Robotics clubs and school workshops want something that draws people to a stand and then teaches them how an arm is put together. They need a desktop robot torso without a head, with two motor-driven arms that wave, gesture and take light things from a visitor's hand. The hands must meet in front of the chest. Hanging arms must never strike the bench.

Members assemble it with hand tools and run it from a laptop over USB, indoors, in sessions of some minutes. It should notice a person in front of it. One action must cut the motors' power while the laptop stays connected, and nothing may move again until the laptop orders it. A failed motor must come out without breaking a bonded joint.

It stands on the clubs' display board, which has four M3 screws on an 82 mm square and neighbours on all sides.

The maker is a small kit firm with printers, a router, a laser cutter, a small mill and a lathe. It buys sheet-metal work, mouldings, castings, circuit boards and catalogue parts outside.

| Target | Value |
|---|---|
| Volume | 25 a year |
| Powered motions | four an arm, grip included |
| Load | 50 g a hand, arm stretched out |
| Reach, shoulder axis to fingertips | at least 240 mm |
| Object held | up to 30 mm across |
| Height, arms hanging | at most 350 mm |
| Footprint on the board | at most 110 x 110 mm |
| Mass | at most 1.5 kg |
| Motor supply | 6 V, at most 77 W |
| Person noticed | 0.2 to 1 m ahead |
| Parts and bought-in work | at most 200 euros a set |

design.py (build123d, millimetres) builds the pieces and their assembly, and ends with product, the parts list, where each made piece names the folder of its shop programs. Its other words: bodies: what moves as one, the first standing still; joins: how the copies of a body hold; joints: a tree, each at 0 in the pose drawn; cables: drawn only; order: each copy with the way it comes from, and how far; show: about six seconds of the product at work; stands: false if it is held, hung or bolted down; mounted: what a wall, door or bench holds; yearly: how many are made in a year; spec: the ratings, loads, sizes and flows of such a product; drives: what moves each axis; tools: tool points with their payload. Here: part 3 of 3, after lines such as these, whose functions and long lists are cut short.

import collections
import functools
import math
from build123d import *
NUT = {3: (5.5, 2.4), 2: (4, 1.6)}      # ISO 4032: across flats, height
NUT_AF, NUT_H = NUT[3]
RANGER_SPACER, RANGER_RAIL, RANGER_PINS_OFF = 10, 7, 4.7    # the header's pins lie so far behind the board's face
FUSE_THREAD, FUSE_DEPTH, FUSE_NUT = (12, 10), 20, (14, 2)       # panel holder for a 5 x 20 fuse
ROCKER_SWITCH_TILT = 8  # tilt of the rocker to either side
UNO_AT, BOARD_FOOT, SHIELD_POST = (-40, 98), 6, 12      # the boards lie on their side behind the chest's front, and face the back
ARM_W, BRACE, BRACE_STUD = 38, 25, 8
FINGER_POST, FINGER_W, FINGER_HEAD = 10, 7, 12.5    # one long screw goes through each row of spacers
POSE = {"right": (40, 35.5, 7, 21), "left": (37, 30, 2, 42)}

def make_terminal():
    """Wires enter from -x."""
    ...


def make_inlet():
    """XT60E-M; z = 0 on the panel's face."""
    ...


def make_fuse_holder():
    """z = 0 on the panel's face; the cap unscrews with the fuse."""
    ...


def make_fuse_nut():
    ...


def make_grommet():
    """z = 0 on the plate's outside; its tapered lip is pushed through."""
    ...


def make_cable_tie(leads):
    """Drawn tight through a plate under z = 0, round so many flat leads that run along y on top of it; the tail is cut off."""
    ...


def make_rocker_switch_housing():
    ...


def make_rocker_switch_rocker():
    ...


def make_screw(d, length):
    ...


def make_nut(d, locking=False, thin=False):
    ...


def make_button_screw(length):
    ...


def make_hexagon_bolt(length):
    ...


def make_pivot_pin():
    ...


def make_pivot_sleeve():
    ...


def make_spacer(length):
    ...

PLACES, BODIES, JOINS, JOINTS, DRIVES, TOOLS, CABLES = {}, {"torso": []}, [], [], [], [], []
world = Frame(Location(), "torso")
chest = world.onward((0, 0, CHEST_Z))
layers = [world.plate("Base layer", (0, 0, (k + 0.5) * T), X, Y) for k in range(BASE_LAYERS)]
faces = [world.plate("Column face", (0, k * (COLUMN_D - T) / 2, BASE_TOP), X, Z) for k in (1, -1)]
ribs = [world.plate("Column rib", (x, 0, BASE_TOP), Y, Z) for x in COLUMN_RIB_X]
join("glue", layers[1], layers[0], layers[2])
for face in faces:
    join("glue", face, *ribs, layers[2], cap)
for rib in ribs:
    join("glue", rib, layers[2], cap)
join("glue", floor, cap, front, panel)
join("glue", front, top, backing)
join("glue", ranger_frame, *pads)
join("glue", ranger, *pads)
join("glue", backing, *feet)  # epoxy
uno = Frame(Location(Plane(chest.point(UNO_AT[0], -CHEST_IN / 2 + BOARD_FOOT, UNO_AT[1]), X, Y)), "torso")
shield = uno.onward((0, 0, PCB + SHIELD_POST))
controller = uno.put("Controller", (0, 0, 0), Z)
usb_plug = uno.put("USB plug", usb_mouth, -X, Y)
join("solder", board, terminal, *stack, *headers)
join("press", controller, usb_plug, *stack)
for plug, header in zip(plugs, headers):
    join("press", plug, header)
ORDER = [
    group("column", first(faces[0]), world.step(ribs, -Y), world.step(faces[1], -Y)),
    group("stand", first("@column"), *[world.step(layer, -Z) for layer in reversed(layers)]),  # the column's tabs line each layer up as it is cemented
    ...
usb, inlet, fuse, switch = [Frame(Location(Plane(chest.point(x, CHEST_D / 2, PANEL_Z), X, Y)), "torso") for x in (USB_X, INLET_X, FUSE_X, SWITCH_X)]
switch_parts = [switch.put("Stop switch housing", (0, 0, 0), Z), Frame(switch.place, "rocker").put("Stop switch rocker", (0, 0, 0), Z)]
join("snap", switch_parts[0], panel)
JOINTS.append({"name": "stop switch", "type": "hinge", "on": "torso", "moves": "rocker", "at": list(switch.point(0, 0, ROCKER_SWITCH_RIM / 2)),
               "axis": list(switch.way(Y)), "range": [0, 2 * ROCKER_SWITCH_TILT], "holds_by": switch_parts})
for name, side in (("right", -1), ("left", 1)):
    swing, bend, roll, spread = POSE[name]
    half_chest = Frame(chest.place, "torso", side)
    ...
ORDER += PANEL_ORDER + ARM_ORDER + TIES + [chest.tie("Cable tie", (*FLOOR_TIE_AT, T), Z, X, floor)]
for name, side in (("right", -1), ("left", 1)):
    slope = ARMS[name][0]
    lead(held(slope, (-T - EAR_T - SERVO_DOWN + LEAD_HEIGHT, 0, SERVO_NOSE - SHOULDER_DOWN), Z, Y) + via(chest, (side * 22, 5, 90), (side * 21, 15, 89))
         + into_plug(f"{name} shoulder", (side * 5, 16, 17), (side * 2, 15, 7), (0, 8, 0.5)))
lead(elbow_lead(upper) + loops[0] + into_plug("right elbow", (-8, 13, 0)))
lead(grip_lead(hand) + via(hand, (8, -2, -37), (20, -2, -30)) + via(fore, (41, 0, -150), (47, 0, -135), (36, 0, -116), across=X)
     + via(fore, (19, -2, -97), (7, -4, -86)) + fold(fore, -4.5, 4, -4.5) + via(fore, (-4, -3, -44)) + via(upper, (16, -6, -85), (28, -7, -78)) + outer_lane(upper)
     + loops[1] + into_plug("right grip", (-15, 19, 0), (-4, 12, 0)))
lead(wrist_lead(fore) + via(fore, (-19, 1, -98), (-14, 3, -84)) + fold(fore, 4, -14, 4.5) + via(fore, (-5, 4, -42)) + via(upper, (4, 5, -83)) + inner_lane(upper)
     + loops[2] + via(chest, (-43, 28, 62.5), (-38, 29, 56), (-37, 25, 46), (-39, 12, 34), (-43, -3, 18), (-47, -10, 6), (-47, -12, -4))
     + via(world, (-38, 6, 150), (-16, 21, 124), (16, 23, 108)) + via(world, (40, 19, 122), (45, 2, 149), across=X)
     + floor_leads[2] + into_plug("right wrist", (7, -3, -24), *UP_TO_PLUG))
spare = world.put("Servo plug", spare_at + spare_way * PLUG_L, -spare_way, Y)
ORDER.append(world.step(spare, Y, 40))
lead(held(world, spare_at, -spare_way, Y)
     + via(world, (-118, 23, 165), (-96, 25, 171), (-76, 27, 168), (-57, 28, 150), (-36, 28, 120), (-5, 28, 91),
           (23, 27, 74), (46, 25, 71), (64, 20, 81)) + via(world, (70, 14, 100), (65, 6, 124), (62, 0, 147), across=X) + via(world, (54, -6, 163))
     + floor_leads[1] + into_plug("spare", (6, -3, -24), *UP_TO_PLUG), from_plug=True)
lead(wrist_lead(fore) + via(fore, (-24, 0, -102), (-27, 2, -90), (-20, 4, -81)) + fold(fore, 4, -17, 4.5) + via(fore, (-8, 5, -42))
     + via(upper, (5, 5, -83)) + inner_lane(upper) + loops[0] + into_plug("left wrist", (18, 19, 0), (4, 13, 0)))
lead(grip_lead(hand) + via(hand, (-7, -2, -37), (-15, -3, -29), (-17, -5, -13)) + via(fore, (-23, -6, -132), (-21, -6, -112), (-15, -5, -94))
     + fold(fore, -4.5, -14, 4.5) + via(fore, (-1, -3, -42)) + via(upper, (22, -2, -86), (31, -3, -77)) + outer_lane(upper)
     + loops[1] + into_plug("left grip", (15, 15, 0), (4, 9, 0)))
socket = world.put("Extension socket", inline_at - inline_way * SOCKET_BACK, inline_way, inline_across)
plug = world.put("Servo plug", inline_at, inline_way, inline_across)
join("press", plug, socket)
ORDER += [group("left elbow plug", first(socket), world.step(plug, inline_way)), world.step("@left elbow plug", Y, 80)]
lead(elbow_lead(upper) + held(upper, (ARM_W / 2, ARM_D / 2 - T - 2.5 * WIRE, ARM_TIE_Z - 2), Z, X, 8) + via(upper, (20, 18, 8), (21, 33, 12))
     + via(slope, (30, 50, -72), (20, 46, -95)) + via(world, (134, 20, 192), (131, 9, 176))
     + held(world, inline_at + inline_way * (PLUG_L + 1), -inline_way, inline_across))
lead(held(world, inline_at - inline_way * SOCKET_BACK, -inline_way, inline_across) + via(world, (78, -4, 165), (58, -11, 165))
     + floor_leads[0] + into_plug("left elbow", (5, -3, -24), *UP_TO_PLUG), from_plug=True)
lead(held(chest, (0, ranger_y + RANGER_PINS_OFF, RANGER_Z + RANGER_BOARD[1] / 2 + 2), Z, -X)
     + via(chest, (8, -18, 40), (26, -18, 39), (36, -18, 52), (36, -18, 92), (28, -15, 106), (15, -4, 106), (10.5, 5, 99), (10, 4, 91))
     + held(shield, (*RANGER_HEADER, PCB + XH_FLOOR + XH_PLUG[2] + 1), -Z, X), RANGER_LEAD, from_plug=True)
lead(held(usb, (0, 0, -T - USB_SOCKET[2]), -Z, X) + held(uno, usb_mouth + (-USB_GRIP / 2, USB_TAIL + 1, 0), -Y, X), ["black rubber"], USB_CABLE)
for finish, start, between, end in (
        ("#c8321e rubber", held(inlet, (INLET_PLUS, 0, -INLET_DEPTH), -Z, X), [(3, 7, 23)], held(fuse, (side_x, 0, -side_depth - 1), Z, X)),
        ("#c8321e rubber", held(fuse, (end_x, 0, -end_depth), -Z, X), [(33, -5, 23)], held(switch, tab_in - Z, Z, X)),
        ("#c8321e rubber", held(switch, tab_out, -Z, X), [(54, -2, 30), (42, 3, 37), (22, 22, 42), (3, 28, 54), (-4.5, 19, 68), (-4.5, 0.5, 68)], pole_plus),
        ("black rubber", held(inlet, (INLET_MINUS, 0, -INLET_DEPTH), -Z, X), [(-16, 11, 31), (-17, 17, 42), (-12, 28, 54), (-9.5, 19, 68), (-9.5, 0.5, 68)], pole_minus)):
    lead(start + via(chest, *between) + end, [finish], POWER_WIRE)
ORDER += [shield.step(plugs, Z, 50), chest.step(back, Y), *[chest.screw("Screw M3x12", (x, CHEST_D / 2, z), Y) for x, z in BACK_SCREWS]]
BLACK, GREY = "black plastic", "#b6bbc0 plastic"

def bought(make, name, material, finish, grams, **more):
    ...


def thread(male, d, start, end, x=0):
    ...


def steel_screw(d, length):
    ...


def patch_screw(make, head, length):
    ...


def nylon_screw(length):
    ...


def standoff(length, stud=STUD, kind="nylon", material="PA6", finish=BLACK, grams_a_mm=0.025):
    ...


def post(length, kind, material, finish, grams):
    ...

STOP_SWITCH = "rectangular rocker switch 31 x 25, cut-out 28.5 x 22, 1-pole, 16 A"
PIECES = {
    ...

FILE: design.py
    "Fuse holder": bought(make_fuse_holder, "panel fuse holder 5 x 20, 16 A, with a 15 A fuse", "bakelite", BLACK, 5,
                          threads=[thread(True, FUSE_THREAD[0], 0, -FUSE_THREAD[1])]),
    "Fuse holder nut": bought(make_fuse_nut, "thin panel nut M12x1, hexagon 14, 2 thick, brass", "brass", "brass", 1,
                              threads=[thread(False, FUSE_THREAD[0], 0, FUSE_NUT[1])]),
    "Grommet": bought(make_grommet, "push-fit rubber grommet for a 12 mm hole, 12 x 8.5, 3 mm panel", "rubber", "black rubber", 0.8, flexible=True),
    **{piece: bought(functools.partial(make_cable_tie, leads), f"cable tie 2.5 x 100, nylon, 80 N, closed round {leads} leads", "pa66", BLACK, 0.15, flexible=True)
       for piece, leads in (("Cable tie", 3), ("Narrow cable tie", 2))},
    "Supply terminal": bought(make_terminal, "terminal block MKDS 1,5/2-5,08, 2 poles, 17.5 A", "PA6", "green plastic", 2.7),
    "Supply inlet": bought(make_inlet, "XT60E-M panel connector, 6 V supply inlet, 30 A", "PA6", "#d9a521 plastic", 6),
    "Stop switch housing": bought(make_rocker_switch_housing, STOP_SWITCH, "pa66", BLACK, 9.4),
    "Stop switch rocker": bought(make_rocker_switch_rocker, STOP_SWITCH, "pa66", "#c0281e plastic", 3.1),
    **{f"Screw M3x{length}": steel_screw(3, length) for length in (6, 8, 10, 12, 14, 16, 25)},
    **{f"Screw M2x{length}": steel_screw(2, length) for length in (6, 8, 12)},
    "Locking screw M3x10": patch_screw(functools.partial(make_screw, 3), "pan head", 10),
    "Horn screw M3x12": patch_screw(functools.partial(make_screw, 3), "pan head", 12),
    "Captive horn screw": patch_screw(make_button_screw, "socket button head", 6),
    "Hexagon bolt M3x16": (functools.partial(make_hexagon_bolt, 16), {"bought": "ISO4017 M3x16", "finish": "zinc steel"}),
    "Pivot pin": bought(make_pivot_pin, "plain headed pin 3 x 7, head 5 x 1", "free-cutting steel 11SMnPb30", "blackened steel", 0.5),
    "Pivot sleeve": bought(make_pivot_sleeve, "round spacer M3 x 5, bore 3.2, outside 4.5, brass", "brass", "brass", 0.3),
    **{f"Nut M{d}": (functools.partial(make_nut, d), {"bought": f"ISO4032 M{d}", "finish": "zinc steel"}) for d in NUT},
    "Lock nut M3": (functools.partial(make_nut, 3, locking=True), {"bought": "ISO10511 M3", "finish": "zinc steel"}),
    "Thin nut M3": (functools.partial(make_nut, 3, thin=True), {"bought": "ISO4035 M3", "finish": "zinc steel"}),
    **{f"Nylon screw M3x{length}": nylon_screw(length) for length in (10, 45)},
    "Nylon nut M3": bought(functools.partial(make_nut, 3), "nylon hexagon nut M3", "PA6", BLACK, 0.05, threads=[thread(False, 3, 0, NUT_H)]),
    **{f"Standoff {length}": standoff(length) for length in (12, 14, 15)},
    "Brace standoff": standoff(BRACE, BRACE_STUD),
    "Finger spacer": post(FINGER_POST, "nylon", "PA6", BLACK, 0.18),
    "Board foot": post(BOARD_FOOT, "brass", "brass", "brass", 0.8),
    "Board standoff": standoff(SHIELD_POST, kind="brass", material="brass", finish="brass", grams_a_mm=0.17),
    f"Spacer {RANGER_SPACER}": bought(functools.partial(make_spacer, RANGER_SPACER), f"round spacer M3 x {RANGER_SPACER}, bore 3.2, outside 6, nylon", "PA6", BLACK, 0.23),
}


def copies(piece):
    shape = PIECES[piece][0]()
    return [place * shape for place in PLACES[piece]]


if __name__ == "__main__":
    assembly = Compound(children=[
        *copies("Base layer"),  # Base layer
        *copies("Column face"),  # Column face
        *copies("Column rib"),  # Column rib
        *copies("Column cap"),  # Column cap
        *copies("Chest front"),  # Chest front
        *copies("Chest back"),  # Chest back
        *copies("Back panel"),  # Back panel
        *copies("Chest floor"),  # Chest floor
        *copies("Chest top"),  # Chest top
        *copies("Shoulder plate"),  # Shoulder plate
        *copies("Flank plate"),  # Flank plate
        *copies("Back lug"),  # Back lug
        *copies("Window backing"),  # Window backing
        *copies("Ranger cover"),  # Ranger cover
        *copies("Ranger frame"),  # Ranger frame
        *copies("Arm outer plate"),  # Arm outer plate
        *copies("Arm inner plate"),  # Arm inner plate
        *copies("Arm front wall"),  # Arm front wall
        *copies("Arm rear wall"),  # Arm rear wall
        *copies("Elbow link"),  # Elbow link
        *copies("Rear elbow link"),  # Rear elbow link
        *copies("Forearm plate"),  # Forearm plate
        *copies("Forearm sight plate"),  # Forearm sight plate
        *copies("Forearm web"),  # Forearm web
        *copies("Wrist cheek"),  # Wrist cheek
        *copies("Wrist plate"),  # Wrist plate
        *copies("Hand root"),  # Hand root
        *copies("Front palm"),  # Front palm
        *copies("Rear palm"),  # Rear palm
        *copies("Driven finger"),  # Driven finger
        *copies("Idle finger"),  # Idle finger
        *copies("Short finger"),  # Short finger
        *copies("Servo shield"),  # Servo shield
        *copies("Standard servo case"),  # Standard servo case
        *copies("Standard servo output"),  # Standard servo output
        *copies("Micro servo case"),  # Micro servo case
        *copies("Micro servo output"),  # Micro servo output
        *copies("Cross horn"),  # Cross horn
        *copies("Round horn"),  # Round horn
        *copies("Micro horn"),  # Micro horn
        *copies("Controller"),  # Controller
        *copies("Ultrasonic ranger"),  # Ultrasonic ranger
        *copies("Ranger pad"),  # Ranger pad
        *copies("Header 1x3"),  # Header 1x3
        *copies("Header 1x4"),  # Header 1x4
        *copies("Header 1x6"),  # Header 1x6
        *copies("Header 1x8"),  # Header 1x8

        *copies("Header 1x10"),  # Header 1x10
        *copies("Servo plug"),  # Servo plug
        *copies("Four-way plug"),  # Four-way plug
        *copies("Extension socket"),  # Extension socket
        *copies("USB plug"),  # USB plug
        *copies("USB socket"),  # USB socket
        *copies("Fuse holder"),  # Fuse holder
        *copies("Fuse holder nut"),  # Fuse holder nut
        *copies("Grommet"),  # Grommet
        *copies("Cable tie"),  # Cable tie
        *copies("Narrow cable tie"),  # Narrow cable tie
        *copies("Supply terminal"),  # Supply terminal
        *copies("Supply inlet"),  # Supply inlet
        *copies("Stop switch housing"),  # Stop switch housing
        *copies("Stop switch rocker"),  # Stop switch rocker
        *copies("Screw M3x6"),  # Screw M3x6
        *copies("Screw M3x8"),  # Screw M3x8
        *copies("Screw M3x10"),  # Screw M3x10
        *copies("Screw M3x12"),  # Screw M3x12
        *copies("Screw M3x14"),  # Screw M3x14
        *copies("Screw M3x16"),  # Screw M3x16
        *copies("Screw M3x25"),  # Screw M3x25
        *copies("Screw M2x6"),  # Screw M2x6
        *copies("Screw M2x8"),  # Screw M2x8
        *copies("Screw M2x12"),  # Screw M2x12
        *copies("Locking screw M3x10"),  # Locking screw M3x10
        *copies("Horn screw M3x12"),  # Horn screw M3x12
        *copies("Captive horn screw"),  # Captive horn screw
        *copies("Hexagon bolt M3x16"),  # Hexagon bolt M3x16
        *copies("Pivot pin"),  # Pivot pin
        *copies("Pivot sleeve"),  # Pivot sleeve
        *copies("Nut M3"),  # Nut M3
        *copies("Nut M2"),  # Nut M2
        *copies("Lock nut M3"),  # Lock nut M3
        *copies("Thin nut M3"),  # Thin nut M3
        *copies("Nylon screw M3x10"),  # Nylon screw M3x10
        *copies("Nylon screw M3x45"),  # Nylon screw M3x45
        *copies("Nylon nut M3"),  # Nylon nut M3
        *copies("Standoff 12"),  # Standoff 12
        *copies("Standoff 14"),  # Standoff 14
        *copies("Standoff 15"),  # Standoff 15
        *copies("Brace standoff"),  # Brace standoff
        *copies("Finger spacer"),  # Finger spacer
        *copies("Board foot"),  # Board foot
        *copies("Board standoff"),  # Board standoff
        *copies("Spacer 10"),  # Spacer 10
    ])

product = {
    "name": "Dual-arm servo torso",
    "yearly": 25,
    "pieces": {name: entry for name, (make, entry) in PIECES.items()},
    "bodies": BODIES,
    "joins": JOINS,  # glue between acrylic plates is solvent cement
    # Shoulder, elbow and wrist have their servos' whole 180 degrees, the grip runs from wide open until the fingers reach the thumb;
    #   the program keeps the arms off the chest and each other.
    "joints": JOINTS,
    "drives": DRIVES,
    "tools": TOOLS,
    # Servo rail: 6 V from an outside supply through the XT60 inlet, the 15 A fuse beside it and the stop switch (16 A) to the shield, 1000 uF across it;
    #   2.8 A running, 12.8 A with all eight stalled (4 x 2.5 A, 4 x 0.7 A). Each servo has its own driver and potentiometer, and one three-core lead
    #   behind a resettable fuse of its own: 2.6 A for a standard servo, 1.1 A for a micro servo and the spare, on plugs for 3 A.
    # Logic rail: 5 V, 0.1 A from the USB socket in the back panel; it stays on when the switch is off.
    # Stop: the switch cuts the servo rail, which A2 reads through a divider. When it falls, the program ends all pulses and stays halted,
    #   also with the rail back, until the host orders a restart; then it wakes one servo at a time.
    # Signals: D2 left grip, D3 left wrist, D4 left shoulder, D5 left elbow (by an extension), D7 right wrist, D8 right shoulder, D9 right grip, D10 right elbow;
    #   D6 a spare lead that hangs behind the right arm; A0 and A1 the ranger's trigger and echo, by a four-core lead with the logic rail.
    # The micro servos' leads are spliced to length and sleeved, so that no plug lies inside an arm.
    "cables": CABLES,
    "order": ORDER,
    "stands": False,
    "mounted": [layers[0]],
    "show": [
        {"move": {"stop switch": 2 * ROCKER_SWITCH_TILT}, "seconds": 0.3},
        {"move": {"left shoulder": 35, "left elbow": -15, "left grip": 12, "right shoulder": 35, "right elbow": -20, "right grip": 30}, "seconds": 1.2},
        {"move": {"left wrist": 60, "left grip": -63, "right wrist": -60, "right grip": -42}, "seconds": 1},
        {"move": {"left shoulder": 80, "left elbow": -45, "left wrist": -45, "right shoulder": -20, "right elbow": -20}, "seconds": 1.4},
        {"move": {"left elbow": -10, "left grip": 12, "right wrist": 45, "right elbow": -45, "right grip": 30}, "seconds": 1.2},
        {"move": {f"{arm} {joint}": 0 for arm in POSE for joint in ("shoulder", "elbow", "wrist", "grip")}, "seconds": 1.2},
    ],
    "spec": {"grams": 1000, "volts": 6, "watts": 77},
}
